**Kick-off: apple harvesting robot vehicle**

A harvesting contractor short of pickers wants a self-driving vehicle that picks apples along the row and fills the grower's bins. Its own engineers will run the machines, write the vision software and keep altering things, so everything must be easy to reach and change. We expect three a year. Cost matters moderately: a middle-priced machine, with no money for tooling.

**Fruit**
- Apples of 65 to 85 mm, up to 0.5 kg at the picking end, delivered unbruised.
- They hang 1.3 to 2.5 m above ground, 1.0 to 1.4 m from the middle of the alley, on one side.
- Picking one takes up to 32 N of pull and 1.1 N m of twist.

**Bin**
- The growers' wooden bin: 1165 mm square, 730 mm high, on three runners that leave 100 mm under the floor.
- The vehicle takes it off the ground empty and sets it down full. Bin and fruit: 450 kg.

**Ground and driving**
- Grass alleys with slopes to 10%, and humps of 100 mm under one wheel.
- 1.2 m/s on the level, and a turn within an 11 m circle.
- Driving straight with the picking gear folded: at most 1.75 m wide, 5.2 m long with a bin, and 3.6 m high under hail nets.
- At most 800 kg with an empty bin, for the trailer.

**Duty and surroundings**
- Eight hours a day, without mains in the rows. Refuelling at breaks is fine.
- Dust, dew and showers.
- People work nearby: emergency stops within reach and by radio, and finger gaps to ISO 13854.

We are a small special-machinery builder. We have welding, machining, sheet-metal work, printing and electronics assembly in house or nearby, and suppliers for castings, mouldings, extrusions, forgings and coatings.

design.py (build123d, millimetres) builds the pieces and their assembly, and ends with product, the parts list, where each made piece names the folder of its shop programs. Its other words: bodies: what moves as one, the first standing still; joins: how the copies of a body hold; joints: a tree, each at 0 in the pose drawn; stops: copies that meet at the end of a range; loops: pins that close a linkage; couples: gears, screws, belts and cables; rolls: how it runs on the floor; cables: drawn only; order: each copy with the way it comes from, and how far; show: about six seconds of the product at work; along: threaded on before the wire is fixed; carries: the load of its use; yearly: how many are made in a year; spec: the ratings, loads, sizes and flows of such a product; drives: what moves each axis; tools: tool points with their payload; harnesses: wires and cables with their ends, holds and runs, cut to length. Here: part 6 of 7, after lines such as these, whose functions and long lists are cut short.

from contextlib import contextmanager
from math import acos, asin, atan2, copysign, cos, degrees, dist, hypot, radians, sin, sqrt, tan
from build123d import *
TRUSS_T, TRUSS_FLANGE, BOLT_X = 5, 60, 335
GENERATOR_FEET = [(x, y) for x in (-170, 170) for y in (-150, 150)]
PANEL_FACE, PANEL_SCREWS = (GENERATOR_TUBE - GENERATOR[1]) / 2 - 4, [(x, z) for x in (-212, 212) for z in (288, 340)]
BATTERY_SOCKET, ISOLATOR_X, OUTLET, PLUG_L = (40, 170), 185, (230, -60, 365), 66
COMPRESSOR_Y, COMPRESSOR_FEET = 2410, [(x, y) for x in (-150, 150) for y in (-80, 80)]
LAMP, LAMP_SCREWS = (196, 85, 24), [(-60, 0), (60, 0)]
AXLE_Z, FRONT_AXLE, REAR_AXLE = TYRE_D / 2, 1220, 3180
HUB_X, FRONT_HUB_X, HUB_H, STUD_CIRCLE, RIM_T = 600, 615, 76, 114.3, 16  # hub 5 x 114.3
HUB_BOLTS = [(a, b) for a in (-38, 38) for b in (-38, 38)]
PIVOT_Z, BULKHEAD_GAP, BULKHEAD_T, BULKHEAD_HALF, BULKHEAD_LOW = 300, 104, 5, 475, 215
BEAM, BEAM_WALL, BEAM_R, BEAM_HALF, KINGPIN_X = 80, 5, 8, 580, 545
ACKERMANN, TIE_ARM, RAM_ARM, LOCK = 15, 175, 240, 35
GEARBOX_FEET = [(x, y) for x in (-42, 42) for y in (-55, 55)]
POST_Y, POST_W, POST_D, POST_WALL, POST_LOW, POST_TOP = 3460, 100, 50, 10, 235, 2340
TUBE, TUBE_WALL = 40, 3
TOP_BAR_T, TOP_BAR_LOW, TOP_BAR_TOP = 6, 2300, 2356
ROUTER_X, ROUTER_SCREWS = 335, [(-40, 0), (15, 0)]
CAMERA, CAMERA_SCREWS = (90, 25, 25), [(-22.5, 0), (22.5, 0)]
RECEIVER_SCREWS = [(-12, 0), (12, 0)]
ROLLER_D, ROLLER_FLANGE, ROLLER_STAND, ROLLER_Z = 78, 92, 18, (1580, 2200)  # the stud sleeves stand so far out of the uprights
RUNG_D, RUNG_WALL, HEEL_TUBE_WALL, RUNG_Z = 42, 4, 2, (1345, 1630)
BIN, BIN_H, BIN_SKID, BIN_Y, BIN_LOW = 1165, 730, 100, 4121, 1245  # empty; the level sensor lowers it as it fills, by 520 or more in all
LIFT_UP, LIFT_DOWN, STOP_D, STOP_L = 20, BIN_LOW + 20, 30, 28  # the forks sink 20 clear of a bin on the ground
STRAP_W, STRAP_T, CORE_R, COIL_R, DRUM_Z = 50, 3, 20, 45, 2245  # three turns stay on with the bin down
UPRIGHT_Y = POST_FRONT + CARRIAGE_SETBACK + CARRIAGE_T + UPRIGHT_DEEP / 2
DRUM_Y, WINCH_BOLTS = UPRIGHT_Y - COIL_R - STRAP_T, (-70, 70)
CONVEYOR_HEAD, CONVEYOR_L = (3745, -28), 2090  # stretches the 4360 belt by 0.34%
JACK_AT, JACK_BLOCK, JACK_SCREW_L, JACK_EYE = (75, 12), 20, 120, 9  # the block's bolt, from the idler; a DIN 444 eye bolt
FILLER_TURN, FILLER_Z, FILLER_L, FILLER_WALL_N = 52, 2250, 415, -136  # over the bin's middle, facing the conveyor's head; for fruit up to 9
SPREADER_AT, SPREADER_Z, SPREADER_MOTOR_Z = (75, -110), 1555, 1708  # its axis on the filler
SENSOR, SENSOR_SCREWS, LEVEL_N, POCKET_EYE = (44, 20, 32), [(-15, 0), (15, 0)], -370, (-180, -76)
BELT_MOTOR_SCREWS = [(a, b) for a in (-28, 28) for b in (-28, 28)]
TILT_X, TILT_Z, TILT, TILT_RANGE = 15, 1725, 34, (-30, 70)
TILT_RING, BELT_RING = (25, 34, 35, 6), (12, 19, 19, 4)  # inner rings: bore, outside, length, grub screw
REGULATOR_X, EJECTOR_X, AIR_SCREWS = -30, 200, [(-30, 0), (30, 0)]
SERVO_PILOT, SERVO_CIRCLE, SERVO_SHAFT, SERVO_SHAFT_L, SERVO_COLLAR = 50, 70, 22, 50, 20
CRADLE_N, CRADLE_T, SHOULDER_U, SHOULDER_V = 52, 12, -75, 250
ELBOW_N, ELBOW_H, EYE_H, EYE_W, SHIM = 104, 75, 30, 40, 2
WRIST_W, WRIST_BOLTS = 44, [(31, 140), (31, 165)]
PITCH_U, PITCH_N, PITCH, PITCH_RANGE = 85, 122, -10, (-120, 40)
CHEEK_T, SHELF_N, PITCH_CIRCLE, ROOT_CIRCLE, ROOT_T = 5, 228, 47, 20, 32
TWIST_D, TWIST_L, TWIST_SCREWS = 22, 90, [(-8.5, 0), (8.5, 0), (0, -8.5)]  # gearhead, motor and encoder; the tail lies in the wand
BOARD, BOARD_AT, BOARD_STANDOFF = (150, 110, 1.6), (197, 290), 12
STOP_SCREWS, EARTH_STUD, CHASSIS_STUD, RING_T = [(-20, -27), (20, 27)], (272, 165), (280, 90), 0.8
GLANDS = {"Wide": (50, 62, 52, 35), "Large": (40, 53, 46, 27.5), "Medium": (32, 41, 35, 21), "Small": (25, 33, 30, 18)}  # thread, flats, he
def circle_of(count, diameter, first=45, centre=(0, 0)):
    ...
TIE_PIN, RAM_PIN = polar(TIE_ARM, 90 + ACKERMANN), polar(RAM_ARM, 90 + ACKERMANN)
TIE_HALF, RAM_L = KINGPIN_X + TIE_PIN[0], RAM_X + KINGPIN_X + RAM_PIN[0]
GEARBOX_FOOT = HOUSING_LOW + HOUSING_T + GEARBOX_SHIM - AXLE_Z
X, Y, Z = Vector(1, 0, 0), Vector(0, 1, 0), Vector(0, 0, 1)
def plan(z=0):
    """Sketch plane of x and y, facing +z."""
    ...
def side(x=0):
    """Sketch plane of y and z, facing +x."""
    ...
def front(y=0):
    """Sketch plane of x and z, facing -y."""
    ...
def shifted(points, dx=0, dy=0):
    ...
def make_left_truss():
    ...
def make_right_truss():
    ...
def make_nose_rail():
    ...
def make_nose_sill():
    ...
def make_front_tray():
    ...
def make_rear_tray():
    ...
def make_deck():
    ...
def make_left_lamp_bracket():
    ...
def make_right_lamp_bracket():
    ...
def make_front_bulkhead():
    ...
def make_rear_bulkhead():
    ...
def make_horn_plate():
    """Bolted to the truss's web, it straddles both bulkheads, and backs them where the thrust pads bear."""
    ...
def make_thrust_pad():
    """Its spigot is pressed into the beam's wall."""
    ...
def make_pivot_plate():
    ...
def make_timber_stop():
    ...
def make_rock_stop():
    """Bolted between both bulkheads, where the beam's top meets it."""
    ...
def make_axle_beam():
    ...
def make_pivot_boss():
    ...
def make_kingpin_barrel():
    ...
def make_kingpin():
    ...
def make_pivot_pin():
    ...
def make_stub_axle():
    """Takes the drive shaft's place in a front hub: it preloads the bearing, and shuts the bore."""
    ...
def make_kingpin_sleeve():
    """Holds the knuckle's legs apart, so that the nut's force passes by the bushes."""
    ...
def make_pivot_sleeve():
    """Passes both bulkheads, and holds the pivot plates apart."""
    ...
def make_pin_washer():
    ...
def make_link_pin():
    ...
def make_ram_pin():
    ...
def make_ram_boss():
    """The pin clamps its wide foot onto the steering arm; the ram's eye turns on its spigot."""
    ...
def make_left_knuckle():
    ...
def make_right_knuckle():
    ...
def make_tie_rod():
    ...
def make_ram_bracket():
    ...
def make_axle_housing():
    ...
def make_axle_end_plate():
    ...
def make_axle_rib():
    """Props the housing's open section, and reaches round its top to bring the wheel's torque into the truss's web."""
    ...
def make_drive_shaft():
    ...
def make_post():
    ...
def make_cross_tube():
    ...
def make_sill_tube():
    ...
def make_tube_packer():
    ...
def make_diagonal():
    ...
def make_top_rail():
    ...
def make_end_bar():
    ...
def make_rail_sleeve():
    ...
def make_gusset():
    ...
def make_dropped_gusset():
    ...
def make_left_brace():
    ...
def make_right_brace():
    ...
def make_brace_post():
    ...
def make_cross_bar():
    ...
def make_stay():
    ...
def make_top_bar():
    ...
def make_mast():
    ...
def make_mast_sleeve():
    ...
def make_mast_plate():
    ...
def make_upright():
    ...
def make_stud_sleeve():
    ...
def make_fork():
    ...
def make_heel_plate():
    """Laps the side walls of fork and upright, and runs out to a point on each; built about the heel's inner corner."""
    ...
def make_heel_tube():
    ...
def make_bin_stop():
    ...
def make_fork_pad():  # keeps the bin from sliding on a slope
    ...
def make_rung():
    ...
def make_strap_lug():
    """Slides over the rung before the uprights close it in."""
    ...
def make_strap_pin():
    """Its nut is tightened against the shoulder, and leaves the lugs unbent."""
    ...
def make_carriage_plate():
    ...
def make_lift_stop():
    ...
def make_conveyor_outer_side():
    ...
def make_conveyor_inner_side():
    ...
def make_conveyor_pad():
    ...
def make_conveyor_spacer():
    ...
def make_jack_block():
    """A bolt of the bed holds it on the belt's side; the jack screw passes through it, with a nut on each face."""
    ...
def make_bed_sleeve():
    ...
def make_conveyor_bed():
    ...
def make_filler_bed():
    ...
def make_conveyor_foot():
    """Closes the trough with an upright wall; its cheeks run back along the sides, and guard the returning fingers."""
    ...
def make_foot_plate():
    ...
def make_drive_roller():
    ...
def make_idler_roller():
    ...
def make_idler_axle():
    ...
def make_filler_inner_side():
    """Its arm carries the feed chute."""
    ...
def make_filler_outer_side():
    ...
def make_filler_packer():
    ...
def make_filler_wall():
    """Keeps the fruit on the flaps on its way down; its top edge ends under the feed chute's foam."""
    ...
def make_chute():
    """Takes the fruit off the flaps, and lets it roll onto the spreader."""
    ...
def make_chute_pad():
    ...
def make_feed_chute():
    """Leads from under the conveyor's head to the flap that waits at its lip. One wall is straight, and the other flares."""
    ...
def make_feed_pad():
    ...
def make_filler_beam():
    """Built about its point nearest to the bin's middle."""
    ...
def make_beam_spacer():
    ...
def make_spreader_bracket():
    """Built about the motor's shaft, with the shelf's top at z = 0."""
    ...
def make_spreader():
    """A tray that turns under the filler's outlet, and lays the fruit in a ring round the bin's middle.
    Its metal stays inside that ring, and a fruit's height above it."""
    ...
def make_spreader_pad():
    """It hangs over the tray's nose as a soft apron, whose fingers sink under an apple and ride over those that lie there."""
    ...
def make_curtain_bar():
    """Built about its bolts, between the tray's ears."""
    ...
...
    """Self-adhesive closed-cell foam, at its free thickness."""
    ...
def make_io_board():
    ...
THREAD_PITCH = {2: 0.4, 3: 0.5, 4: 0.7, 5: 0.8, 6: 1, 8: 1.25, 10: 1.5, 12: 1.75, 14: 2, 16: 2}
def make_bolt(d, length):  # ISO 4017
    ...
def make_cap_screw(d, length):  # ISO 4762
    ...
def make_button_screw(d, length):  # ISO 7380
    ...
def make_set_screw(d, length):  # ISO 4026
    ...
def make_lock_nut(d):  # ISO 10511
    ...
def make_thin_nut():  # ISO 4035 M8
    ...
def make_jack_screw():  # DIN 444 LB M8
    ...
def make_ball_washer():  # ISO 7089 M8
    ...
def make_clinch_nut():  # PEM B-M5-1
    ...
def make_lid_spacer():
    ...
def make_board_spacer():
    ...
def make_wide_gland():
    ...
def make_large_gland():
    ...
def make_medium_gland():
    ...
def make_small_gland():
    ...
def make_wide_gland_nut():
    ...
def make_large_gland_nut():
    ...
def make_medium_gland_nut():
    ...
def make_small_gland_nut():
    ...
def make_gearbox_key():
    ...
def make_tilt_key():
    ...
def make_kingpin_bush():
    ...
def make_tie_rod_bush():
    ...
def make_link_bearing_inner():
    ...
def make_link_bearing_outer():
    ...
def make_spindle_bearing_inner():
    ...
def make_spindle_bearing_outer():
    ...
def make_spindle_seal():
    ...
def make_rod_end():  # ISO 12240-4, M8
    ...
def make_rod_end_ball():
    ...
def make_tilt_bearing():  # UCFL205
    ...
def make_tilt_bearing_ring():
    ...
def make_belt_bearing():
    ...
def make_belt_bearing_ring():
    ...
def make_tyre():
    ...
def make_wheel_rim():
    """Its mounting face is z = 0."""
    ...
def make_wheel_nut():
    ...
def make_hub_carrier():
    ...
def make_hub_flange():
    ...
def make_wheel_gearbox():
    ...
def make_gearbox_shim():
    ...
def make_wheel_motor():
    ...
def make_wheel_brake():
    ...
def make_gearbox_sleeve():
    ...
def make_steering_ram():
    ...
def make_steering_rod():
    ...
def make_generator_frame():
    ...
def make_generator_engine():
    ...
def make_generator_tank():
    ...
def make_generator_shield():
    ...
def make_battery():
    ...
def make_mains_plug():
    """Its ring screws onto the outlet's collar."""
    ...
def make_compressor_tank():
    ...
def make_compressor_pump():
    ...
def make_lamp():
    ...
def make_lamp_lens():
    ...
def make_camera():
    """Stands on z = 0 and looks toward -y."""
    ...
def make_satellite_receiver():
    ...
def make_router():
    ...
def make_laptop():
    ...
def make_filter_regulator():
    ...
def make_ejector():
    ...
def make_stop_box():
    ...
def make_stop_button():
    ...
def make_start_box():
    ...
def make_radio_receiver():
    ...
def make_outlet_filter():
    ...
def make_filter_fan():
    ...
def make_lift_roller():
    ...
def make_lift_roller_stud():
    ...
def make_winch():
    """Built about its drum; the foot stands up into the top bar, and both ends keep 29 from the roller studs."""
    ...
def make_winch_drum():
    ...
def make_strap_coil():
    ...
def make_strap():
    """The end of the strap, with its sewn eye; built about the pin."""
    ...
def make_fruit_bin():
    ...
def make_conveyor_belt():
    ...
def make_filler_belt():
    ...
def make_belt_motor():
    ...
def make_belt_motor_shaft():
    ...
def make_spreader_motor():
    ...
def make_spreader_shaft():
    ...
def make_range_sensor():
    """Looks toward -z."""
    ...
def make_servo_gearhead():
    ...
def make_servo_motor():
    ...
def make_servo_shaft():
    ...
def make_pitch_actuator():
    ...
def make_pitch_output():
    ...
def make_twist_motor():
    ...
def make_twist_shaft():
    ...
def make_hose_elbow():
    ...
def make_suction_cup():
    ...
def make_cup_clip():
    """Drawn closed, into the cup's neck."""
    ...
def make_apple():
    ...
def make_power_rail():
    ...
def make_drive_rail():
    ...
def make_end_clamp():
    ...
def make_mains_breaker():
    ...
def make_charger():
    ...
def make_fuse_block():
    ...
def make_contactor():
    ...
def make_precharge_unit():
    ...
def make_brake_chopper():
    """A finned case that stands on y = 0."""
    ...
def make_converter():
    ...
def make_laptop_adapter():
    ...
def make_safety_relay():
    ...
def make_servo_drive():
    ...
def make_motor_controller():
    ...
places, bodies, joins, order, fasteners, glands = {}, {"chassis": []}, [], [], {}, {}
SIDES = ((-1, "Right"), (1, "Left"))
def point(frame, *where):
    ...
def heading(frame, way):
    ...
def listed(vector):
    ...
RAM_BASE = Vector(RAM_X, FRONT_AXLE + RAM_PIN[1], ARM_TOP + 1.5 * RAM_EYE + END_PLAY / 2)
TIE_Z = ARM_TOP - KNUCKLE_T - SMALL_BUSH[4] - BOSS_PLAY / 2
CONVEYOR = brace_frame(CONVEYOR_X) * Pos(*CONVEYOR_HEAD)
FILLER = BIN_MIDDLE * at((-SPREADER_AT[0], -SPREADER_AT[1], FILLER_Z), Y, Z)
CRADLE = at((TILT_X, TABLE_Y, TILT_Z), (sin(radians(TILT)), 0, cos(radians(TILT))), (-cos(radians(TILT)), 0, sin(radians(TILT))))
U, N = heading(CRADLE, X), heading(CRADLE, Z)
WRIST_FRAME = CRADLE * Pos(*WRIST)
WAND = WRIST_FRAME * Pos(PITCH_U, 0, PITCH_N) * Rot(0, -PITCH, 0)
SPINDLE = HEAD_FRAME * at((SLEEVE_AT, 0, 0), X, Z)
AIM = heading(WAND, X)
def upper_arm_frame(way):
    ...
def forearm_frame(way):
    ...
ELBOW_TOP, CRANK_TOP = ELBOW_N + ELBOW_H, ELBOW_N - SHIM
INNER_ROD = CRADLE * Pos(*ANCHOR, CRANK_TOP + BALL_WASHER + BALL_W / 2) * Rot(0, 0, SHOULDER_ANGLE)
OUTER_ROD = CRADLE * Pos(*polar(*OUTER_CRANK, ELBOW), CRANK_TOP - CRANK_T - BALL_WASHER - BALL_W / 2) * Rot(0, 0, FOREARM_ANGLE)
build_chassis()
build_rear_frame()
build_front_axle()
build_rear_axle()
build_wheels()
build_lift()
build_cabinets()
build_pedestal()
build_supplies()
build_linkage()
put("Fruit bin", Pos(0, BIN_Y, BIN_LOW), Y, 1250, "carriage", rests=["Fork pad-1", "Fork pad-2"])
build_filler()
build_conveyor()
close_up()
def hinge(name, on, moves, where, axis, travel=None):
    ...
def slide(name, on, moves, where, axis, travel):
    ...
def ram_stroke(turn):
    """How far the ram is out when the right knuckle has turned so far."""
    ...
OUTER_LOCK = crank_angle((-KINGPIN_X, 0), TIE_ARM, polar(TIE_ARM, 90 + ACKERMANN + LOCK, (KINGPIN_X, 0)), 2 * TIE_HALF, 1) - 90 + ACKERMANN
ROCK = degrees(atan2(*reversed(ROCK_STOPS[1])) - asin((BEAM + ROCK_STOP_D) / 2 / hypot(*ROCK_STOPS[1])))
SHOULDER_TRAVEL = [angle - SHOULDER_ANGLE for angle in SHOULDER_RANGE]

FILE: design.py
joints = [
    hinge("right drive", "chassis", "right rear wheel", (-HUB_X, REAR_AXLE, AXLE_Z), X),
    hinge("left drive", "chassis", "left rear wheel", (HUB_X, REAR_AXLE, AXLE_Z), X),
    hinge("axle rock", "chassis", "axle", (0, FRONT_AXLE, PIVOT_Z), Y, (-ROCK, ROCK)),
    hinge("ram swing", "axle", "ram", RAM_BASE, Z),
    slide("steering", "ram", "ram rod", RAM_BASE - X * 400, -X, (ram_stroke(-LOCK), ram_stroke(OUTER_LOCK))),
    hinge("right kingpin", "axle", "right knuckle", (-KINGPIN_X, FRONT_AXLE, AXLE_Z), Z),
    hinge("left kingpin", "axle", "left knuckle", (KINGPIN_X, FRONT_AXLE, AXLE_Z), Z),
    hinge("tie rod", "right knuckle", "tie rod", (-TIE_HALF, FRONT_AXLE + TIE_PIN[1], TIE_Z), Z),
    hinge("right front wheel", "right knuckle", "right front wheel", (-FRONT_HUB_X, FRONT_AXLE, AXLE_Z), X),
    hinge("left front wheel", "left knuckle", "left front wheel", (FRONT_HUB_X, FRONT_AXLE, AXLE_Z), X),
    hinge("tilt", "chassis", "cradle", CRADLE.position, Y, [angle - TILT for angle in TILT_RANGE]),
    hinge("front shoulder", "cradle", "front upper arm", point(upper_arm_frame(1), 0, 0, CRADLE_N), N, SHOULDER_TRAVEL),
    hinge("rear shoulder", "cradle", "rear upper arm", point(upper_arm_frame(-1), 0, 0, CRADLE_N), -N, SHOULDER_TRAVEL),
    hinge("front elbow", "front upper arm", "front forearm", point(forearm_frame(1), 0, 0, ELBOW_TOP), N),
    hinge("rear elbow", "rear upper arm", "rear forearm", point(forearm_frame(-1), 0, 0, ELBOW_N), N),
    hinge("bell crank", "front forearm", "bell crank", point(forearm_frame(1), 0, 0, CRANK_TOP), N),
    hinge("wrist", "front forearm", "wrist", point(WRIST_FRAME, 0, 0, ELBOW_TOP), N),
    hinge("inner rod", "cradle", "inner rod", INNER_ROD.position, N),
    hinge("outer rod", "bell crank", "outer rod", OUTER_ROD.position, N),
    hinge("wrist pitch", "wrist", "wand", WAND.position, Y, [angle - PITCH for angle in PITCH_RANGE]),
    hinge("cup twist", "wand", "cup", SPINDLE.position, AIM, (-360, 360)),
    slide("bin lift", "chassis", "carriage", (0, UPRIGHT_Y, RUNG_Z[1]), Z, (-LIFT_DOWN, LIFT_UP)),
    hinge("winch", "chassis", "drum", (0, DRUM_Y, DRUM_Z), X),
    *[hinge(f"{hand.lower()} {level} roller", "carriage", f"{hand.lower()} {level} roller", (way * BOLT_X, POST_Y, z), X)
      for way, hand in SIDES for z, level in zip(ROLLER_Z, ("lower", "upper"))],
    hinge("conveyor", "chassis", "conveyor roller", CONVEYOR.position, -X),
    hinge("conveyor idler", "chassis", "conveyor idler", point(CONVEYOR, -CONVEYOR_L, 0, 0), -X),
    hinge("filler", "chassis", "filler roller", FILLER.position, heading(FILLER, -Z)),
    hinge("filler idler", "chassis", "filler idler", point(FILLER, -FILLER_L, 0, 0), heading(FILLER, -Z)),
    hinge("spreader", "chassis", "spreader", (0, BIN_Y, SPREADER_MOTOR_Z), Z),
]


# Parts list
def made(material, finish, *names):
    return {name: {"folder": name.lower().replace(" ", "_"), "material": material, "finish": finish} for name in names}


def bought(what, material, finish, grams, *threads, **more):
    return {"bought": what, "material": material, "finish": finish, "grams": grams, **({"threads": sum(threads, [])} if threads else {}), **more}


def tapped(d, plane, depth, points=((0, 0),), male=False, pitch=None):
    return [{"male": male, "d": d, "pitch": pitch or THREAD_PITCH[d], "from": listed(plane.from_local_coords(p)), "to": listed(plane.offset(depth).from_local_coords(p))} for p in points]


def grub_thread(bore_d, outside, length, screw):
    return tapped(screw, side(bore_d / 2), (outside - bore_d) / 2, [(0, length - screw)])


WHEEL_UNIT = "alloy wheel 16 x 6.5, 5 x 114.3, with tyre 205/60 R16"
HUB_UNIT = "sealed wheel hub bearing unit, taper rollers, 5 x 114.3, spline ANSI B92.1, 26 teeth, 24/48 pitch, 30 degrees"
WHEEL_DRIVE = "hypoid gear motor 48 V 1000 W, 50:1, with spring brake and encoder"
RAM_UNIT = "electric linear actuator 48 V 400 W, 4000 N, 60 mm/s, stroke 250, 495 between the eyes when closed, self-locking, with end switches and position sensor"
GENERATOR_UNIT = "open-frame petrol inverter generator 3.5 kVA 230 V, with overload and residual-current breaker"
BATTERY_UNIT = "LiFePO4 battery 48 V 100 Ah, 150 A, 300 A peak, with protection board, thermistor, 125 A fuse and isolator switch"
COMPRESSOR_UNIT = "oil-free air compressor 230 V 1100 W, 24 l, 8 bar, with pressure switch and safety valve"
LAMP_UNIT = "LED floodlamp 24 V 20 W, IP66"
STOP_UNIT = "emergency stop button in a rear-mounted box, two NC contacts and two through terminals, with sealed cable entries"
ROLLER_UNIT = "flanged track roller bearing 78 mm on an M16 stud, 93 long under its collar"
WINCH_UNIT = "strap winch with gear motor 48 V 500 W, 7 kN, with load brake, encoder and end switches"
BELT_DRIVE = "worm gear motor 24 V 60 W, 50:1, 5 N m"
SPREADER_DRIVE = "two-stage worm gear motor 24 V 15 W, 500:1, 5 N m, with a cross-drilled shaft"
SERVO_UNIT = "servo gear motor 48 V 500 W, 50:1 planetary, taper roller output, spring brake, absolute encoder"
PITCH_UNIT = "joint actuator 24 V 50 W, 36:1 planetary, 8 N m, with spring brake, absolute encoder and CAN driver"
TWIST_UNIT = "planetary gear motor 22 x 90, 24 V 20 W, 1.2 N m, with encoder and JST XH socket"
TILT_BEARING_UNIT = "oval flanged bearing unit UCFL205 with grub screws"
BELT_BEARING_UNIT = "oval flanged bearing unit, 12 mm bore, with grub screws"
ROD_END_UNIT = "rod end M8, male, bore 8"

pieces = {
    **made("aluminium 5052-H32", "aluminium", "Left truss", "Right truss", "Nose rail", "Nose sill", "Rear tray", "Left lamp bracket", "Right lamp bracket",
           "Gusset", "Dropped gusset", "Left brace", "Right brace", "Top bar", "Mast plate", "Conveyor outer side", "Conveyor inner side", "Filler inner side", "Filler outer side", "Filler wall",
           "Chute", "Feed chute", "Spreader", "Curtain bar", "Spreader bracket", "Left table cheek", "Right table cheek", "Table", "Front support", "Rear support", "Flood bracket",
           "Wrist cheek", "Wrist lever", "Head cover", "Twist plate", "Cable arm"),
    **made("aluminium 5052-H32", "#5c7472 paint", "Foot plate"),
    **made("aluminium 5052-H32", "#c9ccc8 paint", "Rain cap"),
    **made("aluminium 6061-T6", "aluminium", "Post", "Cross tube", "Sill tube", "Tube packer", "Diagonal", "Top rail", "End bar", "Brace post", "Cross bar", "Stay", "Mast", "Conveyor bed", "Filler bed",
           "Conveyor spacer", "Jack block", "Drive roller", "Idler roller", "Standoff", "Motor plate", "Cradle", "Elbow block", "Forearm end", "Forearm eye", "Bell crank", "Anchor post",
           "Wrist block", "Wand root", "Head collar", "Spindle sleeve", "Filler packer", "Filler beam", "Beam spacer", "Bed sleeve", "Rail sleeve", "Mast sleeve"),
    **made("aluminium 7075-T6", "aluminium", "Cradle lug", "Shoulder hub"),
    **made("aluminium 7075-T6", "black anodised", "Upper arm tube", "Forearm tube", "Wand", "Inner rod", "Outer rod"),
    **made("mild steel S235", "zinc steel", "Front bulkhead", "Rear bulkhead", "Pivot plate", "Left knuckle", "Right knuckle", "Tie rod", "Rock stop", "Lift stop", "Front tray", "Deck"),
    **made("mild steel S235", "dark grey paint", "Axle housing", "Axle end plate", "Axle rib", "Horn plate"),
    **made("structural steel S355", "dark grey paint", "Axle beam", "Pivot boss", "Kingpin barrel", "Ram bracket"),
    **made("structural steel S355", "#d9dadb paint", "Upright", "Fork", "Heel plate", "Heel tube", "Rung", "Carriage plate", "Stud sleeve", "Strap lug", "Bin stop"),
    **made("alloy steel 42CrMo4", "zinc steel", "Kingpin", "Pivot pin", "Kingpin sleeve", "Pivot sleeve", "Pin washer", "Link pin", "Ram pin", "Ram boss", "Drive shaft",
           "Long arm pin", "Short arm pin", "Stub axle", "Strap pin"),
    **made("stainless steel 303", "stainless steel", "Tilt shaft", "Bearing shim", "Bearing spacer", "Hub washer", "Idler axle", "Spindle"),
    **made("steel DC01", "#c9ccc8 paint", "Power cabinet", "Drive cabinet", "Cabinet end", "Cabinet rear end", "Cabinet vent end", "Cabinet apron", "Cabinet lid"),
    **made("acetal (POM)", "black plastic", "Thrust pad"),
    **made("oak", "oak", "Timber stop"),
    **made("PA12", "black plastic", "Conveyor foot", "Head housing", "Spreader hub"),
    **made("rubber EPDM", "black rubber", "Conveyor pad", "Chute pad", "Fork pad", "Curtain"),
    **made("foam", "black rubber", "Lid gasket", "Feed pad", "Spreader pad"),  # closed-cell EPDM
    **made("FR4", "green plastic", "IO board"),
    **{piece: {"bought": standard, **({"finish": "stainless steel"} if "Button" in piece else {})} for piece, standard in fasteners.items()},
    "Ball washer": {"bought": "ISO7089 M8"},
    "Thin nut": {"bought": "ISO4035 M8"},
    "Link bearing inner": {"bought": "BEARING 6001"},
    "Link bearing outer": {"bought": "BEARING 6001"},
    "Spindle bearing inner": {"bought": "BEARING 6801"},
    "Spindle bearing outer": {"bought": "BEARING 6801"},
    "Spindle seal": {"bought": "ORING 9.5x1.5"},
    "Clinch nut": bought("blind self-clinching nut M5", "steel", "zinc steel", 3, tapped(5, plan(-1), 8)),
    "Jack screw": bought("eye bolt DIN 444 LB M8 x 120", "stainless steel", "stainless steel", 50, tapped(8, side(16), JACK_SCREW_L - 16, male=True)),
    "Lid spacer": bought("spacer 8 x 5.3 x 2", "PA6", "white plastic", 0.1),
    "Cup clip": bought("stepless ear clamp 16.6 to 19.8, 7 wide", "stainless steel", "stainless steel", 3),
    "End clamp": bought("end clamp for top-hat rail 35, 9.5 wide, rail clip", "PA6 V0", "grey plastic", 9),
    "Board spacer": bought("hexagon standoff M3 x 12", "brass", "brass", 2, tapped(3, plan(), BOARD_STANDOFF)),
    **{f"{size} gland": bought(f"cable gland M{d} x 1.5 with a multi-hole insert", "PA6", "black plastic", d * d // 22, tapped(d, plan(), -14, male=True, pitch=1.5))
       for size, (d, *_) in GLANDS.items()},
    **{f"{size} gland nut": bought(f"gland locknut M{d} x 1.5", "PA6", "black plastic", d // 5, tapped(d, plan(), 7, pitch=1.5)) for size, (d, *_) in GLANDS.items()},
    "Gearbox key": bought("parallel key DIN 6885 A 10 x 8 x 80", "steel", "steel", 49),
    "Gearbox shim": bought("pack of slotted alignment shims 35 x 30, slot 11", "stainless steel", "stainless steel", 13),
    "Tilt key": bought("parallel key DIN 6885 A 6 x 6 x 22", "steel", "steel", 6),
    "Kingpin bush": bought("flanged sintered bush 25 x 32 x 25, flange 39 x 3.5", "sintered bronze", "bronze", 62),
    "Tie rod bush": bought("flanged sintered bush 20 x 26 x 15, flange 32 x 3", "sintered bronze", "bronze", 28),
    "Rod end": bought(ROD_END_UNIT, "steel", "blackened steel", 28, tapped(8, side(17), 25, male=True)),
    "Rod end ball": bought(ROD_END_UNIT, "steel", "chrome", 10),
    "Tilt bearing": bought(TILT_BEARING_UNIT, "cast iron", "#16233f paint", 520),
    "Tilt bearing ring": bought(TILT_BEARING_UNIT, "steel", "steel", 100, grub_thread(*TILT_RING)),
    "Belt bearing": bought(BELT_BEARING_UNIT, "zinc", "zinc steel", 110),
    "Belt bearing ring": bought(BELT_BEARING_UNIT, "steel", "steel", 20, grub_thread(*BELT_RING)),
    "Tyre": bought(WHEEL_UNIT, "rubber", "#4a403a rubber", 9300),
    "Wheel rim": bought(WHEEL_UNIT, "aluminium", "black paint", 8200),
    "Wheel nut": bought("wheel nut M12 x 1.5 with a 60 degree cone", "steel", "blackened steel", 32, tapped(12, plan(-4), 18, pitch=1.5)),
    "Hub carrier": bought(HUB_UNIT, "steel", "blackened steel", 1600, tapped(12, plan(), 16, HUB_BOLTS)),
    "Hub flange": bought(HUB_UNIT, "steel", "blackened steel", 1700, tapped(12, plan(HUB_H), 34, circle_of(5, STUD_CIRCLE, 0), True, 1.5)),
    "Wheel gearbox": bought(WHEEL_DRIVE, "aluminium", "#1d4f8f paint", 9000, tapped(10, plan(GEARBOX_FOOT), 24, GEARBOX_FEET)),
    "Wheel motor": bought(WHEEL_DRIVE, "steel", "black paint", 6500),
    "Wheel brake": bought(WHEEL_DRIVE, "steel", "chrome", 1400),
    "Gearbox sleeve": bought(WHEEL_DRIVE, "steel", "steel", 1300),
    "Steering ram": bought(RAM_UNIT, "aluminium", "aluminium", 4200),
    "Steering rod": bought(RAM_UNIT, "stainless steel", "chrome", 900),
    "Generator frame": bought(GENERATOR_UNIT, "steel", "black paint", 5500, tapped(8, plan(), 20, GENERATOR_FEET), tapped(6, front(PANEL_FACE), -8, PANEL_SCREWS)),
    "Generator engine": bought(GENERATOR_UNIT, "aluminium", "#2c2c2c paint", 22000, tapped(40, side(OUTLET[0]), 12, [OUTLET[1:]], True, 2)),
    "Generator tank": bought(GENERATOR_UNIT, "steel", "#1767c0 paint", 8000),
    "Generator shield": bought(GENERATOR_UNIT, "aluminium", "aluminium", 400),
    "Battery": bought(BATTERY_UNIT, "steel", "black paint", 44000),
    "Mains plug": bought("mains plug 230 V 15 A, IP66, with a screwed ring", "PC", "orange plastic", 90, tapped(40, plan(), 13, pitch=2)),
    "Compressor tank": bought(COMPRESSOR_UNIT, "steel", "#a5201c paint", 10000, tapped(8, plan(), 20, COMPRESSOR_FEET)),
    "Compressor pump": bought(COMPRESSOR_UNIT, "aluminium", "black plastic", 12000),
    "Lamp": bought(LAMP_UNIT, "aluminium", "aluminium", 380, tapped(5, plan(), 12, LAMP_SCREWS)),
    "Lamp lens": bought(LAMP_UNIT, "PC", "#d5dde8 plastic", 60),
    "Camera": bought("stereo depth camera, USB, 5 V 2 W", "aluminium", "dark grey paint", 75, tapped(6, plan(), 9), tapped(4, front(CAMERA[1] / 2), 8, shifted(CAMERA_SCREWS, 0, CAMERA[2] / 2))),
    "Satellite receiver": bought("satellite receiver with tilt sensor, USB, 5 V 1 W", "ASA", "grey plastic", 70, tapped(4, plan(), 10, RECEIVER_SCREWS)),
    "Router": bought("outdoor LTE and Wi-Fi router with two aerials, 24 V 6 W", "aluminium", "grey paint", 350, tapped(4, plan(), 8, ROUTER_SCREWS)),
    "Laptop": bought("laptop computer 15.6 inch, 19 V 65 W", "aluminium", "#6d7072 paint", 2100),
    "Filter regulator": bought("air filter regulator G1/4 on its foot, 0.5 to 8 bar", "aluminium", "white paint", 320, tapped(5, plan(), 12, AIR_SCREWS)),
    "Ejector": bought("vacuum ejector, -75 kPa, with 24 V 2 W valve on an NPN input, filter, vacuum sensor 1 to 5 V and M8 socket", "aluminium", "grey plastic", 220, tapped(5, plan(), 12, AIR_SCREWS)),
    "Stop box": bought(STOP_UNIT, "ABS", "yellow plastic", 125, tapped(4, plan(), 12, STOP_SCREWS)),
    "Stop button": bought(STOP_UNIT, "PA6", "red plastic", 14),
    "Start box": bought("spring-return key switch in a rear-mounted box, one NO contact, with sealed cable entries", "ABS", "grey plastic", 170, tapped(4, plan(), 12, STOP_SCREWS)),
    "Radio receiver": bought("fail-safe radio stop receiver 24 V 2 W, IP66, two NC contacts, with aerial, lead and its hand transmitter", "ABS", "dark grey plastic", 260,
                             tapped(4, plan(), 12, STOP_SCREWS)),
    "Filter fan": bought("cabinet filter fan 24 V 5 W, 55 m3/h, IP54, for a 125 cut-out", "ABS V0", "#c9ccc8 plastic", 380),
    "Outlet filter": bought("cabinet outlet filter, IP54, for a 125 cut-out", "ABS V0", "#c9ccc8 plastic", 120),
    "Lift roller": bought(ROLLER_UNIT, "steel", "steel", 1100),
    "Lift roller stud": bought(ROLLER_UNIT, "steel", "steel", 244, tapped(16, plan(-60), -33, male=True)),
    "Winch": bought(WINCH_UNIT, "steel", "dark grey paint", 9000, tapped(10, plan(TOP_BAR_TOP - TOP_BAR_T - DRUM_Z), -24, [(x, UPRIGHT_Y - DRUM_Y) for x in WINCH_BOLTS])),
    "Winch drum": bought(WINCH_UNIT, "steel", "zinc steel", 1200),
    "Strap coil": bought(WINCH_UNIT, "fabric", "#f26a12 plastic", 220),
    "Strap": bought("UV-stabilised polyester webbing strap 50 x 3, breaking at 50 kN with its sewn eye", "fabric", "#f58a2a plastic", 110),
    "Fruit bin": bought("wooden fruit bin 1165 x 1165 x 730", "pine", "#d9a988 paint", 55000, prop=True),
    "Conveyor belt": bought("endless polyurethane belt 98 x 2 x 4360 with soft fingers", "TPU", "#cfe3df plastic", 1400),
    "Filler belt": bought("endless polyurethane belt 98 x 2 x 1020 with a 6 mm sponge cover and soft flaps", "TPU", "#cfe3df plastic", 700),
    "Belt motor": bought(BELT_DRIVE, "aluminium", "black paint", 1400, tapped(5, plan(), -12, BELT_MOTOR_SCREWS)),
    "Belt motor shaft": bought(BELT_DRIVE, "steel", "steel", 55),
    "Spreader motor": bought(SPREADER_DRIVE, "aluminium", "black paint", 1200, tapped(5, plan(), -12, BELT_MOTOR_SCREWS)),
    "Spreader shaft": bought(SPREADER_DRIVE, "steel", "steel", 55),
    "Range sensor": bought("laser distance sensor 24 V 1 W, 10 to 1500 mm, output 1 to 5 V, IP67", "ABS", "blue plastic", 45, tapped(4, plan(), 8, SENSOR_SCREWS),
                           tapped(4, front(SENSOR[1] / 2), 13, shifted(SENSOR_SCREWS, 0, TUBE / 2))),
    "Servo gearhead": bought(SERVO_UNIT, "steel", "aluminium", 2100, tapped(6, plan(), -14, circle_of(4, SERVO_CIRCLE))),
    "Servo motor": bought(SERVO_UNIT, "aluminium", "black paint", 2400),
    "Servo shaft": bought(SERVO_UNIT, "steel", "steel", 340, tapped(8, plan(SERVO_SHAFT_L), -19)),
    "Pitch actuator": bought(PITCH_UNIT, "aluminium", "black anodised", 380, tapped(3, plan(), -8, circle_of(4, PITCH_CIRCLE))),
    "Pitch output": bought(PITCH_UNIT, "aluminium", "aluminium", 40, tapped(4, plan(CHEEK_T + (WRIST_W - ROOT_T) / 2), -11, circle_of(4, ROOT_CIRCLE))),
    "Twist motor": bought(TWIST_UNIT, "steel", "steel", 170, tapped(2, plan(), -4.5, TWIST_SCREWS)),
    "Twist shaft": bought(TWIST_UNIT, "steel", "steel", 5),
    "Hose elbow": bought("swivel push-in elbow M5, 6 mm hose", "brass", "chrome", 6, tapped(5, plan(), -4, male=True)),
    "Suction cup": bought("bellows suction cup 43 mm, 1.5 folds, food-grade silicone, 8 mm bore", "silicone", "#e8e4dc rubber", 13),
    "Apple": bought("apple", "fruit", "#d8382b plastic", 200, prop=True),
    "Power rail": bought("top-hat rail 35 x 7.5, 550 long", "steel", "zinc steel", 196),
    "Drive rail": bought("top-hat rail 35 x 7.5, 380 long", "steel", "zinc steel", 135),
    "Mains breaker": bought("residual-current circuit breaker and main switch 230 V 10 A, with earth terminal, rail clip", "PA6 V0", "white plastic", 210),
    "Charger": bought("charging power supply 230 V to 48 V 960 W, rail clip", "aluminium", "aluminium", 2400),
    "Fuse block": bought("fused distribution block 48 V 160 A, rail clip", "PA6 V0", "grey plastic", 420),
    "Contactor": bought("two-pole DC contactor 48 V 125 A, coil 24 V, with mirror contact, rail clip", "PA6 V0", "dark grey plastic", 1100),
    "Precharge unit": bought("precharge relay 48 V, two-pole, coil 24 V, with 22 ohm resistor and 5 A fuse; frees a contactor's coil at 95% of the supply, rail clip", "PA6 V0", "grey plastic", 190),
    "Brake chopper": bought("shunt regulator for a 48 V bus, clamps at 57 V, with 1.5 ohm resistor, 100 W, 2 kW peak", "aluminium", "aluminium", 450),
    "Converter": bought("converter 48 V to 24 V 600 W with fused outputs, rail clip", "aluminium", "aluminium", 1450),
    "Laptop adapter": bought("converter 24 V to 19 V 75 W, rail clip", "PA6 V0", "grey plastic", 180),
    "Safety relay": bought("safety relay 24 V with four two-channel inputs, monitored start, contactor feedback and six 10 A contacts, rail clip", "PA6 V0", "yellow plastic", 340),
    "Servo drive": bought("servo drive 48 V, 15 A, 40 A peak, CAN, two-channel safe torque off, with separate 24 V inputs for its logic and its brake output, rail clip", "aluminium", "black paint", 450),
    "Motor controller": bought("two-channel motor controller 48 V, 2 x 60 A peak, CAN, two-channel safe torque off, with separate 24 V inputs for its logic and its brake outputs, rail clip",
                               "aluminium", "black anodised", 900),
}


def copies(name, piece):
    return [place * piece for place in places[name]]


if __name__ == "__main__":
    assembly = Compound(children=[
        places["Deck"][0] * make_deck(),  # Deck-1
        *copies("Wide gland", make_wide_gland()),  # Wide gland
        *copies("Wide gland nut", make_wide_gland_nut()),  # Wide gland nut
        places["Right truss"][0] * make_right_truss(),  # Right truss-1
        places["Left truss"][0] * make_left_truss(),  # Left truss-1
        places["Front tray"][0] * make_front_tray(),  # Front tray-1
        places["Nose sill"][0] * make_nose_sill(),  # Nose sill-1
        places["Rear tray"][0] * make_rear_tray(),  # Rear tray-1
        places["Nose rail"][0] * make_nose_rail(),  # Nose rail-1
        *copies("Post", make_post()),  # Post
        *copies("Tube packer", make_tube_packer()),  # Tube packer
        places["Sill tube"][0] * make_sill_tube(),  # Sill tube-1
        places["Cross tube"][0] * make_cross_tube(),  # Cross tube-1
        places["Diagonal"][0] * make_diagonal(),  # Diagonal-1
        *copies("Top rail", make_top_rail()),  # Top rail
        places["Dropped gusset"][0] * make_dropped_gusset(),  # Dropped gusset-1
        places["Gusset"][0] * make_gusset(),  # Gusset-1
        places["Right brace"][0] * make_right_brace(),  # Right brace-1
        *copies("Brace post", make_brace_post()),  # Brace post
        places["Left brace"][0] * make_left_brace(),  # Left brace-1
        places["Cross bar"][0] * make_cross_bar(),  # Cross bar-1
        places["Stay"][0] * make_stay(),  # Stay-1
        places["Rear bulkhead"][0] * make_rear_bulkhead(),  # Rear bulkhead-1
        *copies("Pivot plate", make_pivot_plate()),  # Pivot plate
        places["Axle beam"][0] * make_axle_beam(),  # Axle beam-1
        places["Pivot boss"][0] * make_pivot_boss(),  # Pivot boss-1
        *copies("Kingpin barrel", make_kingpin_barrel()),  # Kingpin barrel
        places["Ram bracket"][0] * make_ram_bracket(),  # Ram bracket-1
        *copies("Kingpin bush", make_kingpin_bush()),  # Kingpin bush
        *copies("Thrust pad", make_thrust_pad()),  # Thrust pad
        places["Pivot sleeve"][0] * make_pivot_sleeve(),  # Pivot sleeve-1
        places["Front bulkhead"][0] * make_front_bulkhead(),  # Front bulkhead-1
        *copies("Timber stop", make_timber_stop()),  # Timber stop
        *copies("Rock stop", make_rock_stop()),  # Rock stop
        *copies("Horn plate", make_horn_plate()),  # Horn plate
        places["Pivot pin"][0] * make_pivot_pin(),  # Pivot pin-1
        *copies("Pin washer", make_pin_washer()),  # Pin washer
        *copies("Kingpin sleeve", make_kingpin_sleeve()),  # Kingpin sleeve
        places["Right knuckle"][0] * make_right_knuckle(),  # Right knuckle-1
        *copies("Hub carrier", make_hub_carrier()),  # Hub carrier
        *copies("Hub flange", make_hub_flange()),  # Hub flange
        *copies("Stub axle", make_stub_axle()),  # Stub axle
        *copies("Kingpin", make_kingpin()),  # Kingpin
        places["Left knuckle"][0] * make_left_knuckle(),  # Left knuckle-1
        places["Tie rod"][0] * make_tie_rod(),  # Tie rod-1
        *copies("Tie rod bush", make_tie_rod_bush()),  # Tie rod bush
        *copies("Link pin", make_link_pin()),  # Link pin
        places["Ram boss"][0] * make_ram_boss(),  # Ram boss-1
        places["Steering ram"][0] * make_steering_ram(),  # Steering ram-1
        places["Steering rod"][0] * make_steering_rod(),  # Steering rod-1
        places["Ram pin"][0] * make_ram_pin(),  # Ram pin-1
        places["Axle housing"][0] * make_axle_housing(),  # Axle housing-1
        *copies("Axle end plate", make_axle_end_plate()),  # Axle end plate
        *copies("Axle rib", make_axle_rib()),  # Axle rib
        *copies("Wheel gearbox", make_wheel_gearbox()),  # Wheel gearbox
        *copies("Wheel motor", make_wheel_motor()),  # Wheel motor
        *copies("Wheel brake", make_wheel_brake()),  # Wheel brake
        *copies("Gearbox sleeve", make_gearbox_sleeve()),  # Gearbox sleeve
        *copies("Drive shaft", make_drive_shaft()),  # Drive shaft
        *copies("Gearbox key", make_gearbox_key()),  # Gearbox key
        *copies("Gearbox shim", make_gearbox_shim()),  # Gearbox shim
        *copies("Wheel rim", make_wheel_rim()),  # Wheel rim
        *copies("Tyre", make_tyre()),  # Tyre
        *copies("Wheel nut", make_wheel_nut()),  # Wheel nut
        places["Rung"][0] * make_rung(),  # Rung-1
        *copies("Strap lug", make_strap_lug()),  # Strap lug
        *copies("Upright", make_upright()),  # Upright
        *copies("Fork", make_fork()),  # Fork
        *copies("Heel plate", make_heel_plate()),  # Heel plate
        *copies("Bin stop", make_bin_stop()),  # Bin stop
        *copies("Stud sleeve", make_stud_sleeve()),  # Stud sleeve
        places["Heel tube"][0] * make_heel_tube(),  # Heel tube-1
        places["Carriage plate"][0] * make_carriage_plate(),  # Carriage plate-1
        *copies("Fork pad", make_fork_pad()),  # Fork pad
        *copies("Lift roller stud", make_lift_roller_stud()),  # Lift roller stud
        *copies("Lift roller", make_lift_roller()),  # Lift roller
        places["Mast"][0] * make_mast(),  # Mast-1
        places["Mast plate"][0] * make_mast_plate(),  # Mast plate-1
        *copies("Mast sleeve", make_mast_sleeve()),  # Mast sleeve
        places["Router"][0] * make_router(),  # Router-1
        *copies("Lift stop", make_lift_stop()),  # Lift stop
        places["Top bar"][0] * make_top_bar(),  # Top bar-1
        *copies("Camera", make_camera()),  # Camera
        places["Satellite receiver"][0] * make_satellite_receiver(),  # Satellite receiver-1
        places["Winch"][0] * make_winch(),  # Winch-1
        places["Winch drum"][0] * make_winch_drum(),  # Winch drum-1
        places["Strap coil"][0] * make_strap_coil(),  # Strap coil-1
        places["Strap"][0] * make_strap(),  # Strap-1
        places["Strap pin"][0] * make_strap_pin(),  # Strap pin-1
        places["End bar"][0] * make_end_bar(),  # End bar-1
        *copies("Rail sleeve", make_rail_sleeve()),  # Rail sleeve
        places["Power cabinet"][0] * make_power_cabinet(),  # Power cabinet-1
        *copies("Cabinet rear end", make_cabinet_rear_end()),  # Cabinet rear end
        places["Cabinet end"][0] * make_cabinet_end(),  # Cabinet end-1
        *copies("Cabinet apron", make_cabinet_apron()),  # Cabinet apron
        *copies("Clinch nut", make_clinch_nut()),  # Clinch nut
        *copies("Stop box", make_stop_box()),  # Stop box
        *copies("Stop button", make_stop_button()),  # Stop button
        *copies("Large gland", make_large_gland()),  # Large gland
        *copies("Large gland nut", make_large_gland_nut()),  # Large gland nut
        *copies("Small gland", make_small_gland()),  # Small gland
        *copies("Small gland nut", make_small_gland_nut()),  # Small gland nut
        places["Power rail"][0] * make_power_rail(),  # Power rail-1
        *copies("End clamp", make_end_clamp()),  # End clamp
        places["Safety relay"][0] * make_safety_relay(),  # Safety relay-1
        places["Converter"][0] * make_converter(),  # Converter-1
        *copies("Contactor", make_contactor()),  # Contactor
        places["Precharge unit"][0] * make_precharge_unit(),  # Precharge unit-1
        *copies("Fuse block", make_fuse_block()),  # Fuse block
        places["Charger"][0] * make_charger(),  # Charger-1
        places["Mains breaker"][0] * make_mains_breaker(),  # Mains breaker-1
        *copies("Outlet filter", make_outlet_filter()),  # Outlet filter
        places["Drive cabinet"][0] * make_drive_cabinet(),  # Drive cabinet-1
        places["Cabinet vent end"][0] * make_cabinet_vent_end(),  # Cabinet vent end-1
        places["Radio receiver"][0] * make_radio_receiver(),  # Radio receiver-1
        places["Drive rail"][0] * make_drive_rail(),  # Drive rail-1
        *copies("Servo drive", make_servo_drive()),  # Servo drive
        *copies("Motor controller", make_motor_controller()),  # Motor controller
        places["Laptop adapter"][0] * make_laptop_adapter(),  # Laptop adapter-1
        *copies("Board spacer", make_board_spacer()),  # Board spacer
        places["IO board"][0] * make_io_board(),  # IO board-1
        places["Brake chopper"][0] * make_brake_chopper(),  # Brake chopper-1
        *copies("Filter fan", make_filter_fan()),  # Filter fan
        places["Right table cheek"][0] * make_right_table_cheek(),  # Right table cheek-1
        places["Left table cheek"][0] * make_left_table_cheek(),  # Left table cheek-1
        places["Table"][0] * make_table(),  # Table-1
        places["Medium gland"][0] * make_medium_gland(),  # Medium gland-1
        places["Medium gland nut"][0] * make_medium_gland_nut(),  # Medium gland nut-1
        places["Filter regulator"][0] * make_filter_regulator(),  # Filter regulator-1
        places["Ejector"][0] * make_ejector(),  # Ejector-1
        *copies("Standoff", make_standoff()),  # Standoff
        places["Front support"][0] * make_front_support(),  # Front support-1
        places["Rear support"][0] * make_rear_support(),  # Rear support-1
        places["Tilt shaft"][0] * make_tilt_shaft(),  # Tilt shaft-1
        *copies("Tilt bearing", make_tilt_bearing()),  # Tilt bearing
        *copies("Tilt bearing ring", make_tilt_bearing_ring()),  # Tilt bearing ring
        *copies("Tilt key", make_tilt_key()),  # Tilt key
        *copies("Cradle lug", make_cradle_lug()),  # Cradle lug
        places["Motor plate"][0] * make_motor_plate(),  # Motor plate-1
        *copies("Servo gearhead", make_servo_gearhead()),  # Servo gearhead
        *copies("Servo motor", make_servo_motor()),  # Servo motor
        *copies("Servo shaft", make_servo_shaft()),  # Servo shaft
        *copies("Flood bracket", make_flood_bracket()),  # Flood bracket
        *copies("Lamp", make_lamp()),  # Lamp
        *copies("Lamp lens", make_lamp_lens()),  # Lamp lens
        places["Cradle"][0] * make_cradle(),  # Cradle-1
        *copies("Cable arm", make_cable_arm()),  # Cable arm
        places["Start box"][0] * make_start_box(),  # Start box-1
        places["Battery"][0] * make_battery(),  # Battery-1
        places["Right lamp bracket"][0] * make_right_lamp_bracket(),  # Right lamp bracket-1
        places["Left lamp bracket"][0] * make_left_lamp_bracket(),  # Left lamp bracket-1
        *copies("Generator frame", make_generator_frame()),  # Generator frame
        *copies("Generator engine", make_generator_engine()),  # Generator engine
        *copies("Generator tank", make_generator_tank()),  # Generator tank
        *copies("Generator shield", make_generator_shield()),  # Generator shield
        *copies("Mains plug", make_mains_plug()),  # Mains plug
        places["Compressor tank"][0] * make_compressor_tank(),  # Compressor tank-1
        places["Compressor pump"][0] * make_compressor_pump(),  # Compressor pump-1
        places["Rain cap"][0] * make_rain_cap(),  # Rain cap-1
        places["Laptop"][0] * make_laptop(),  # Laptop-1
        *copies("Shoulder hub", make_shoulder_hub()),  # Shoulder hub
        *copies("Upper arm tube", make_upper_arm_tube()),  # Upper arm tube
        *copies("Elbow block", make_elbow_block()),  # Elbow block
        *copies("Link bearing outer", make_link_bearing_outer()),  # Link bearing outer
        *copies("Link bearing inner", make_link_bearing_inner()),  # Link bearing inner
        *copies("Bearing spacer", make_bearing_spacer()),  # Bearing spacer
        *copies("Hub washer", make_hub_washer()),  # Hub washer
        *copies("Bearing shim", make_bearing_shim()),  # Bearing shim
        *copies("Forearm end", make_forearm_end()),  # Forearm end
        *copies("Forearm tube", make_forearm_tube()),  # Forearm tube
        places["Bell crank"][0] * make_bell_crank(),  # Bell crank-1

        *copies("Long arm pin", make_long_arm_pin()),  # Long arm pin
        places["Forearm eye"][0] * make_forearm_eye(),  # Forearm eye-1
        places["Short arm pin"][0] * make_short_arm_pin(),  # Short arm pin-1
        places["Wrist block"][0] * make_wrist_block(),  # Wrist block-1
        places["Wrist cheek"][0] * make_wrist_cheek(),  # Wrist cheek-1
        places["Pitch actuator"][0] * make_pitch_actuator(),  # Pitch actuator-1
        places["Pitch output"][0] * make_pitch_output(),  # Pitch output-1
        places["Wrist lever"][0] * make_wrist_lever(),  # Wrist lever-1
        places["Head housing"][0] * make_head_housing(),  # Head housing-1
        places["Head collar"][0] * make_head_collar(),  # Head collar-1
        places["Twist motor"][0] * make_twist_motor(),  # Twist motor-1
        places["Twist shaft"][0] * make_twist_shaft(),  # Twist shaft-1
        places["Twist plate"][0] * make_twist_plate(),  # Twist plate-1
        places["Spindle sleeve"][0] * make_spindle_sleeve(),  # Spindle sleeve-1
        *copies("Spindle bearing outer", make_spindle_bearing_outer()),  # Spindle bearing outer
        *copies("Spindle bearing inner", make_spindle_bearing_inner()),  # Spindle bearing inner
        places["Spindle"][0] * make_spindle(),  # Spindle-1
        *copies("Spindle seal", make_spindle_seal()),  # Spindle seal
        places["Hose elbow"][0] * make_hose_elbow(),  # Hose elbow-1
        places["Suction cup"][0] * make_suction_cup(),  # Suction cup-1
        places["Cup clip"][0] * make_cup_clip(),  # Cup clip-1
        places["Wand"][0] * make_wand(),  # Wand-1
        places["Wand root"][0] * make_wand_root(),  # Wand root-1
        places["Anchor post"][0] * make_anchor_post(),  # Anchor post-1
        *copies("Ball washer", make_ball_washer()),  # Ball washer
        places["Inner rod"][0] * make_inner_rod(),  # Inner rod-1
        *copies("Thin nut", make_thin_nut()),  # Thin nut
        *copies("Rod end", make_rod_end()),  # Rod end
        *copies("Rod end ball", make_rod_end_ball()),  # Rod end ball
        places["Outer rod"][0] * make_outer_rod(),  # Outer rod-1
        places["Fruit bin"][0] * make_fruit_bin(),  # Fruit bin-1
        places["Filler inner side"][0] * make_filler_inner_side(),  # Filler inner side-1
        *copies("Belt motor", make_belt_motor()),  # Belt motor
        *copies("Belt motor shaft", make_belt_motor_shaft()),  # Belt motor shaft
        *copies("Drive roller", make_drive_roller()),  # Drive roller
        *copies("Idler roller", make_idler_roller()),  # Idler roller
        *copies("Idler axle", make_idler_axle()),  # Idler axle
        places["Filler bed"][0] * make_filler_bed(),  # Filler bed-1
        *copies("Bed sleeve", make_bed_sleeve()),  # Bed sleeve
        places["Filler belt"][0] * make_filler_belt(),  # Filler belt-1
        places["Filler outer side"][0] * make_filler_outer_side(),  # Filler outer side-1
        *copies("Belt bearing", make_belt_bearing()),  # Belt bearing
        *copies("Belt bearing ring", make_belt_bearing_ring()),  # Belt bearing ring
        *copies("Conveyor spacer", make_conveyor_spacer()),  # Conveyor spacer
        *copies("Jack screw", make_jack_screw()),  # Jack screw
        *copies("Jack block", make_jack_block()),  # Jack block
        *copies("Range sensor", make_range_sensor()),  # Range sensor
        places["Chute"][0] * make_chute(),  # Chute-1
        places["Chute pad"][0] * make_chute_pad(),  # Chute pad-1
        places["Filler wall"][0] * make_filler_wall(),  # Filler wall-1
        places["Feed chute"][0] * make_feed_chute(),  # Feed chute-1
        places["Feed pad"][0] * make_feed_pad(),  # Feed pad-1
        places["Spreader bracket"][0] * make_spreader_bracket(),  # Spreader bracket-1
        places["Spreader motor"][0] * make_spreader_motor(),  # Spreader motor-1
        places["Spreader shaft"][0] * make_spreader_shaft(),  # Spreader shaft-1
        places["Spreader"][0] * make_spreader(),  # Spreader-1
        places["Spreader pad"][0] * make_spreader_pad(),  # Spreader pad-1
        places["Spreader hub"][0] * make_spreader_hub(),  # Spreader hub-1
        places["Curtain bar"][0] * make_curtain_bar(),  # Curtain bar-1
        places["Curtain"][0] * make_curtain(),  # Curtain-1
        places["Filler packer"][0] * make_filler_packer(),  # Filler packer-1
        places["Filler beam"][0] * make_filler_beam(),  # Filler beam-1
        *copies("Beam spacer", make_beam_spacer()),  # Beam spacer
        places["Conveyor outer side"][0] * make_conveyor_outer_side(),  # Conveyor outer side-1
        places["Conveyor bed"][0] * make_conveyor_bed(),  # Conveyor bed-1
        places["Conveyor belt"][0] * make_conveyor_belt(),  # Conveyor belt-1
        places["Conveyor inner side"][0] * make_conveyor_inner_side(),  # Conveyor inner side-1
        *copies("Conveyor pad", make_conveyor_pad()),  # Conveyor pad
        places["Conveyor foot"][0] * make_conveyor_foot(),  # Conveyor foot-1
        places["Foot plate"][0] * make_foot_plate(),  # Foot plate-1
        places["Head cover"][0] * make_head_cover(),  # Head cover-1
        *copies("Lid gasket", make_lid_gasket()),  # Lid gasket
        *copies("Lid spacer", make_lid_spacer()),  # Lid spacer
        *copies("Cabinet lid", make_cabinet_lid()),  # Cabinet lid
        places["Apple"][0] * make_apple(),  # Apple-1
        *copies("Bolt M6x16", make_bolt(6, 16)),  # Bolt M6x16
        *copies("Bolt M6x20", make_bolt(6, 20)),  # Bolt M6x20
        *copies("Bolt M8x20", make_bolt(8, 20)),  # Bolt M8x20
        *copies("Bolt M8x25", make_bolt(8, 25)),  # Bolt M8x25
        *copies("Bolt M8x30", make_bolt(8, 30)),  # Bolt M8x30
        *copies("Bolt M8x40", make_bolt(8, 40)),  # Bolt M8x40
        *copies("Bolt M8x50", make_bolt(8, 50)),  # Bolt M8x50
        *copies("Bolt M8x55", make_bolt(8, 55)),  # Bolt M8x55
        *copies("Bolt M8x60", make_bolt(8, 60)),  # Bolt M8x60
        places["Bolt M8x70"][0] * make_bolt(8, 70),  # Bolt M8x70-1
        *copies("Bolt M8x80", make_bolt(8, 80)),  # Bolt M8x80
        *copies("Bolt M8x90", make_bolt(8, 90)),  # Bolt M8x90
        places["Bolt M8x130"][0] * make_bolt(8, 130),  # Bolt M8x130-1
        *copies("Bolt M8x140", make_bolt(8, 140)),  # Bolt M8x140
        *copies("Bolt M8x170", make_bolt(8, 170)),  # Bolt M8x170
        places["Bolt M8x180"][0] * make_bolt(8, 180),  # Bolt M8x180-1
        places["Bolt M8x190"][0] * make_bolt(8, 190),  # Bolt M8x190-1
        *copies("Bolt M10x25", make_bolt(10, 25)),  # Bolt M10x25
        *copies("Bolt M10x30", make_bolt(10, 30)),  # Bolt M10x30
        *copies("Bolt M10x35", make_bolt(10, 35)),  # Bolt M10x35
        *copies("Bolt M12x25", make_bolt(12, 25)),  # Bolt M12x25
        *copies("Bolt M12x130", make_bolt(12, 130)),  # Bolt M12x130
        *copies("Bolt M14x40", make_bolt(14, 40)),  # Bolt M14x40
        *copies("Button screw M4x10", make_button_screw(4, 10)),  # Button screw M4x10
        *copies("Button screw M4x16", make_button_screw(4, 16)),  # Button screw M4x16
        *copies("Button screw M5x10", make_button_screw(5, 10)),  # Button screw M5x10
        *copies("Button screw M5x12", make_button_screw(5, 12)),  # Button screw M5x12
        *copies("Button screw M5x16", make_button_screw(5, 16)),  # Button screw M5x16
        *copies("Button screw M5x20", make_button_screw(5, 20)),  # Button screw M5x20
        *copies("Button screw M6x10", make_button_screw(6, 10)),  # Button screw M6x10
        *copies("Button screw M6x16", make_button_screw(6, 16)),  # Button screw M6x16
        *copies("Cap screw M2x6", make_cap_screw(2, 6)),  # Cap screw M2x6
        *copies("Cap screw M3x6", make_cap_screw(3, 6)),  # Cap screw M3x6
        *copies("Cap screw M3x10", make_cap_screw(3, 10)),  # Cap screw M3x10
        *copies("Cap screw M4x10", make_cap_screw(4, 10)),  # Cap screw M4x10
        *copies("Cap screw M4x12", make_cap_screw(4, 12)),  # Cap screw M4x12
        places["Cap screw M4x30"][0] * make_cap_screw(4, 30),  # Cap screw M4x30-1
        *copies("Cap screw M4x40", make_cap_screw(4, 40)),  # Cap screw M4x40
        *copies("Cap screw M4x50", make_cap_screw(4, 50)),  # Cap screw M4x50
        *copies("Cap screw M5x12", make_cap_screw(5, 12)),  # Cap screw M5x12
        *copies("Cap screw M5x25", make_cap_screw(5, 25)),  # Cap screw M5x25
        *copies("Cap screw M6x12", make_cap_screw(6, 12)),  # Cap screw M6x12
        *copies("Cap screw M6x20", make_cap_screw(6, 20)),  # Cap screw M6x20
        *copies("Cap screw M6x30", make_cap_screw(6, 30)),  # Cap screw M6x30
        *copies("Cap screw M6x65", make_cap_screw(6, 65)),  # Cap screw M6x65
        *copies("Cap screw M8x20", make_cap_screw(8, 20)),  # Cap screw M8x20
        *copies("Lock nut M4", make_lock_nut(4)),  # Lock nut M4
        *copies("Lock nut M5", make_lock_nut(5)),  # Lock nut M5
        *copies("Lock nut M6", make_lock_nut(6)),  # Lock nut M6
        *copies("Lock nut M8", make_lock_nut(8)),  # Lock nut M8
        *copies("Lock nut M10", make_lock_nut(10)),  # Lock nut M10
        *copies("Lock nut M12", make_lock_nut(12)),  # Lock nut M12
        *copies("Lock nut M14", make_lock_nut(14)),  # Lock nut M14
        *copies("Lock nut M16", make_lock_nut(16)),  # Lock nut M16
        *copies("Set screw M4x4", make_set_screw(4, 4)),  # Set screw M4x4
        places["Set screw M4x5"][0] * make_set_screw(4, 5),  # Set screw M4x5-1
        *copies("Set screw M6x6", make_set_screw(6, 6)),  # Set screw M6x6
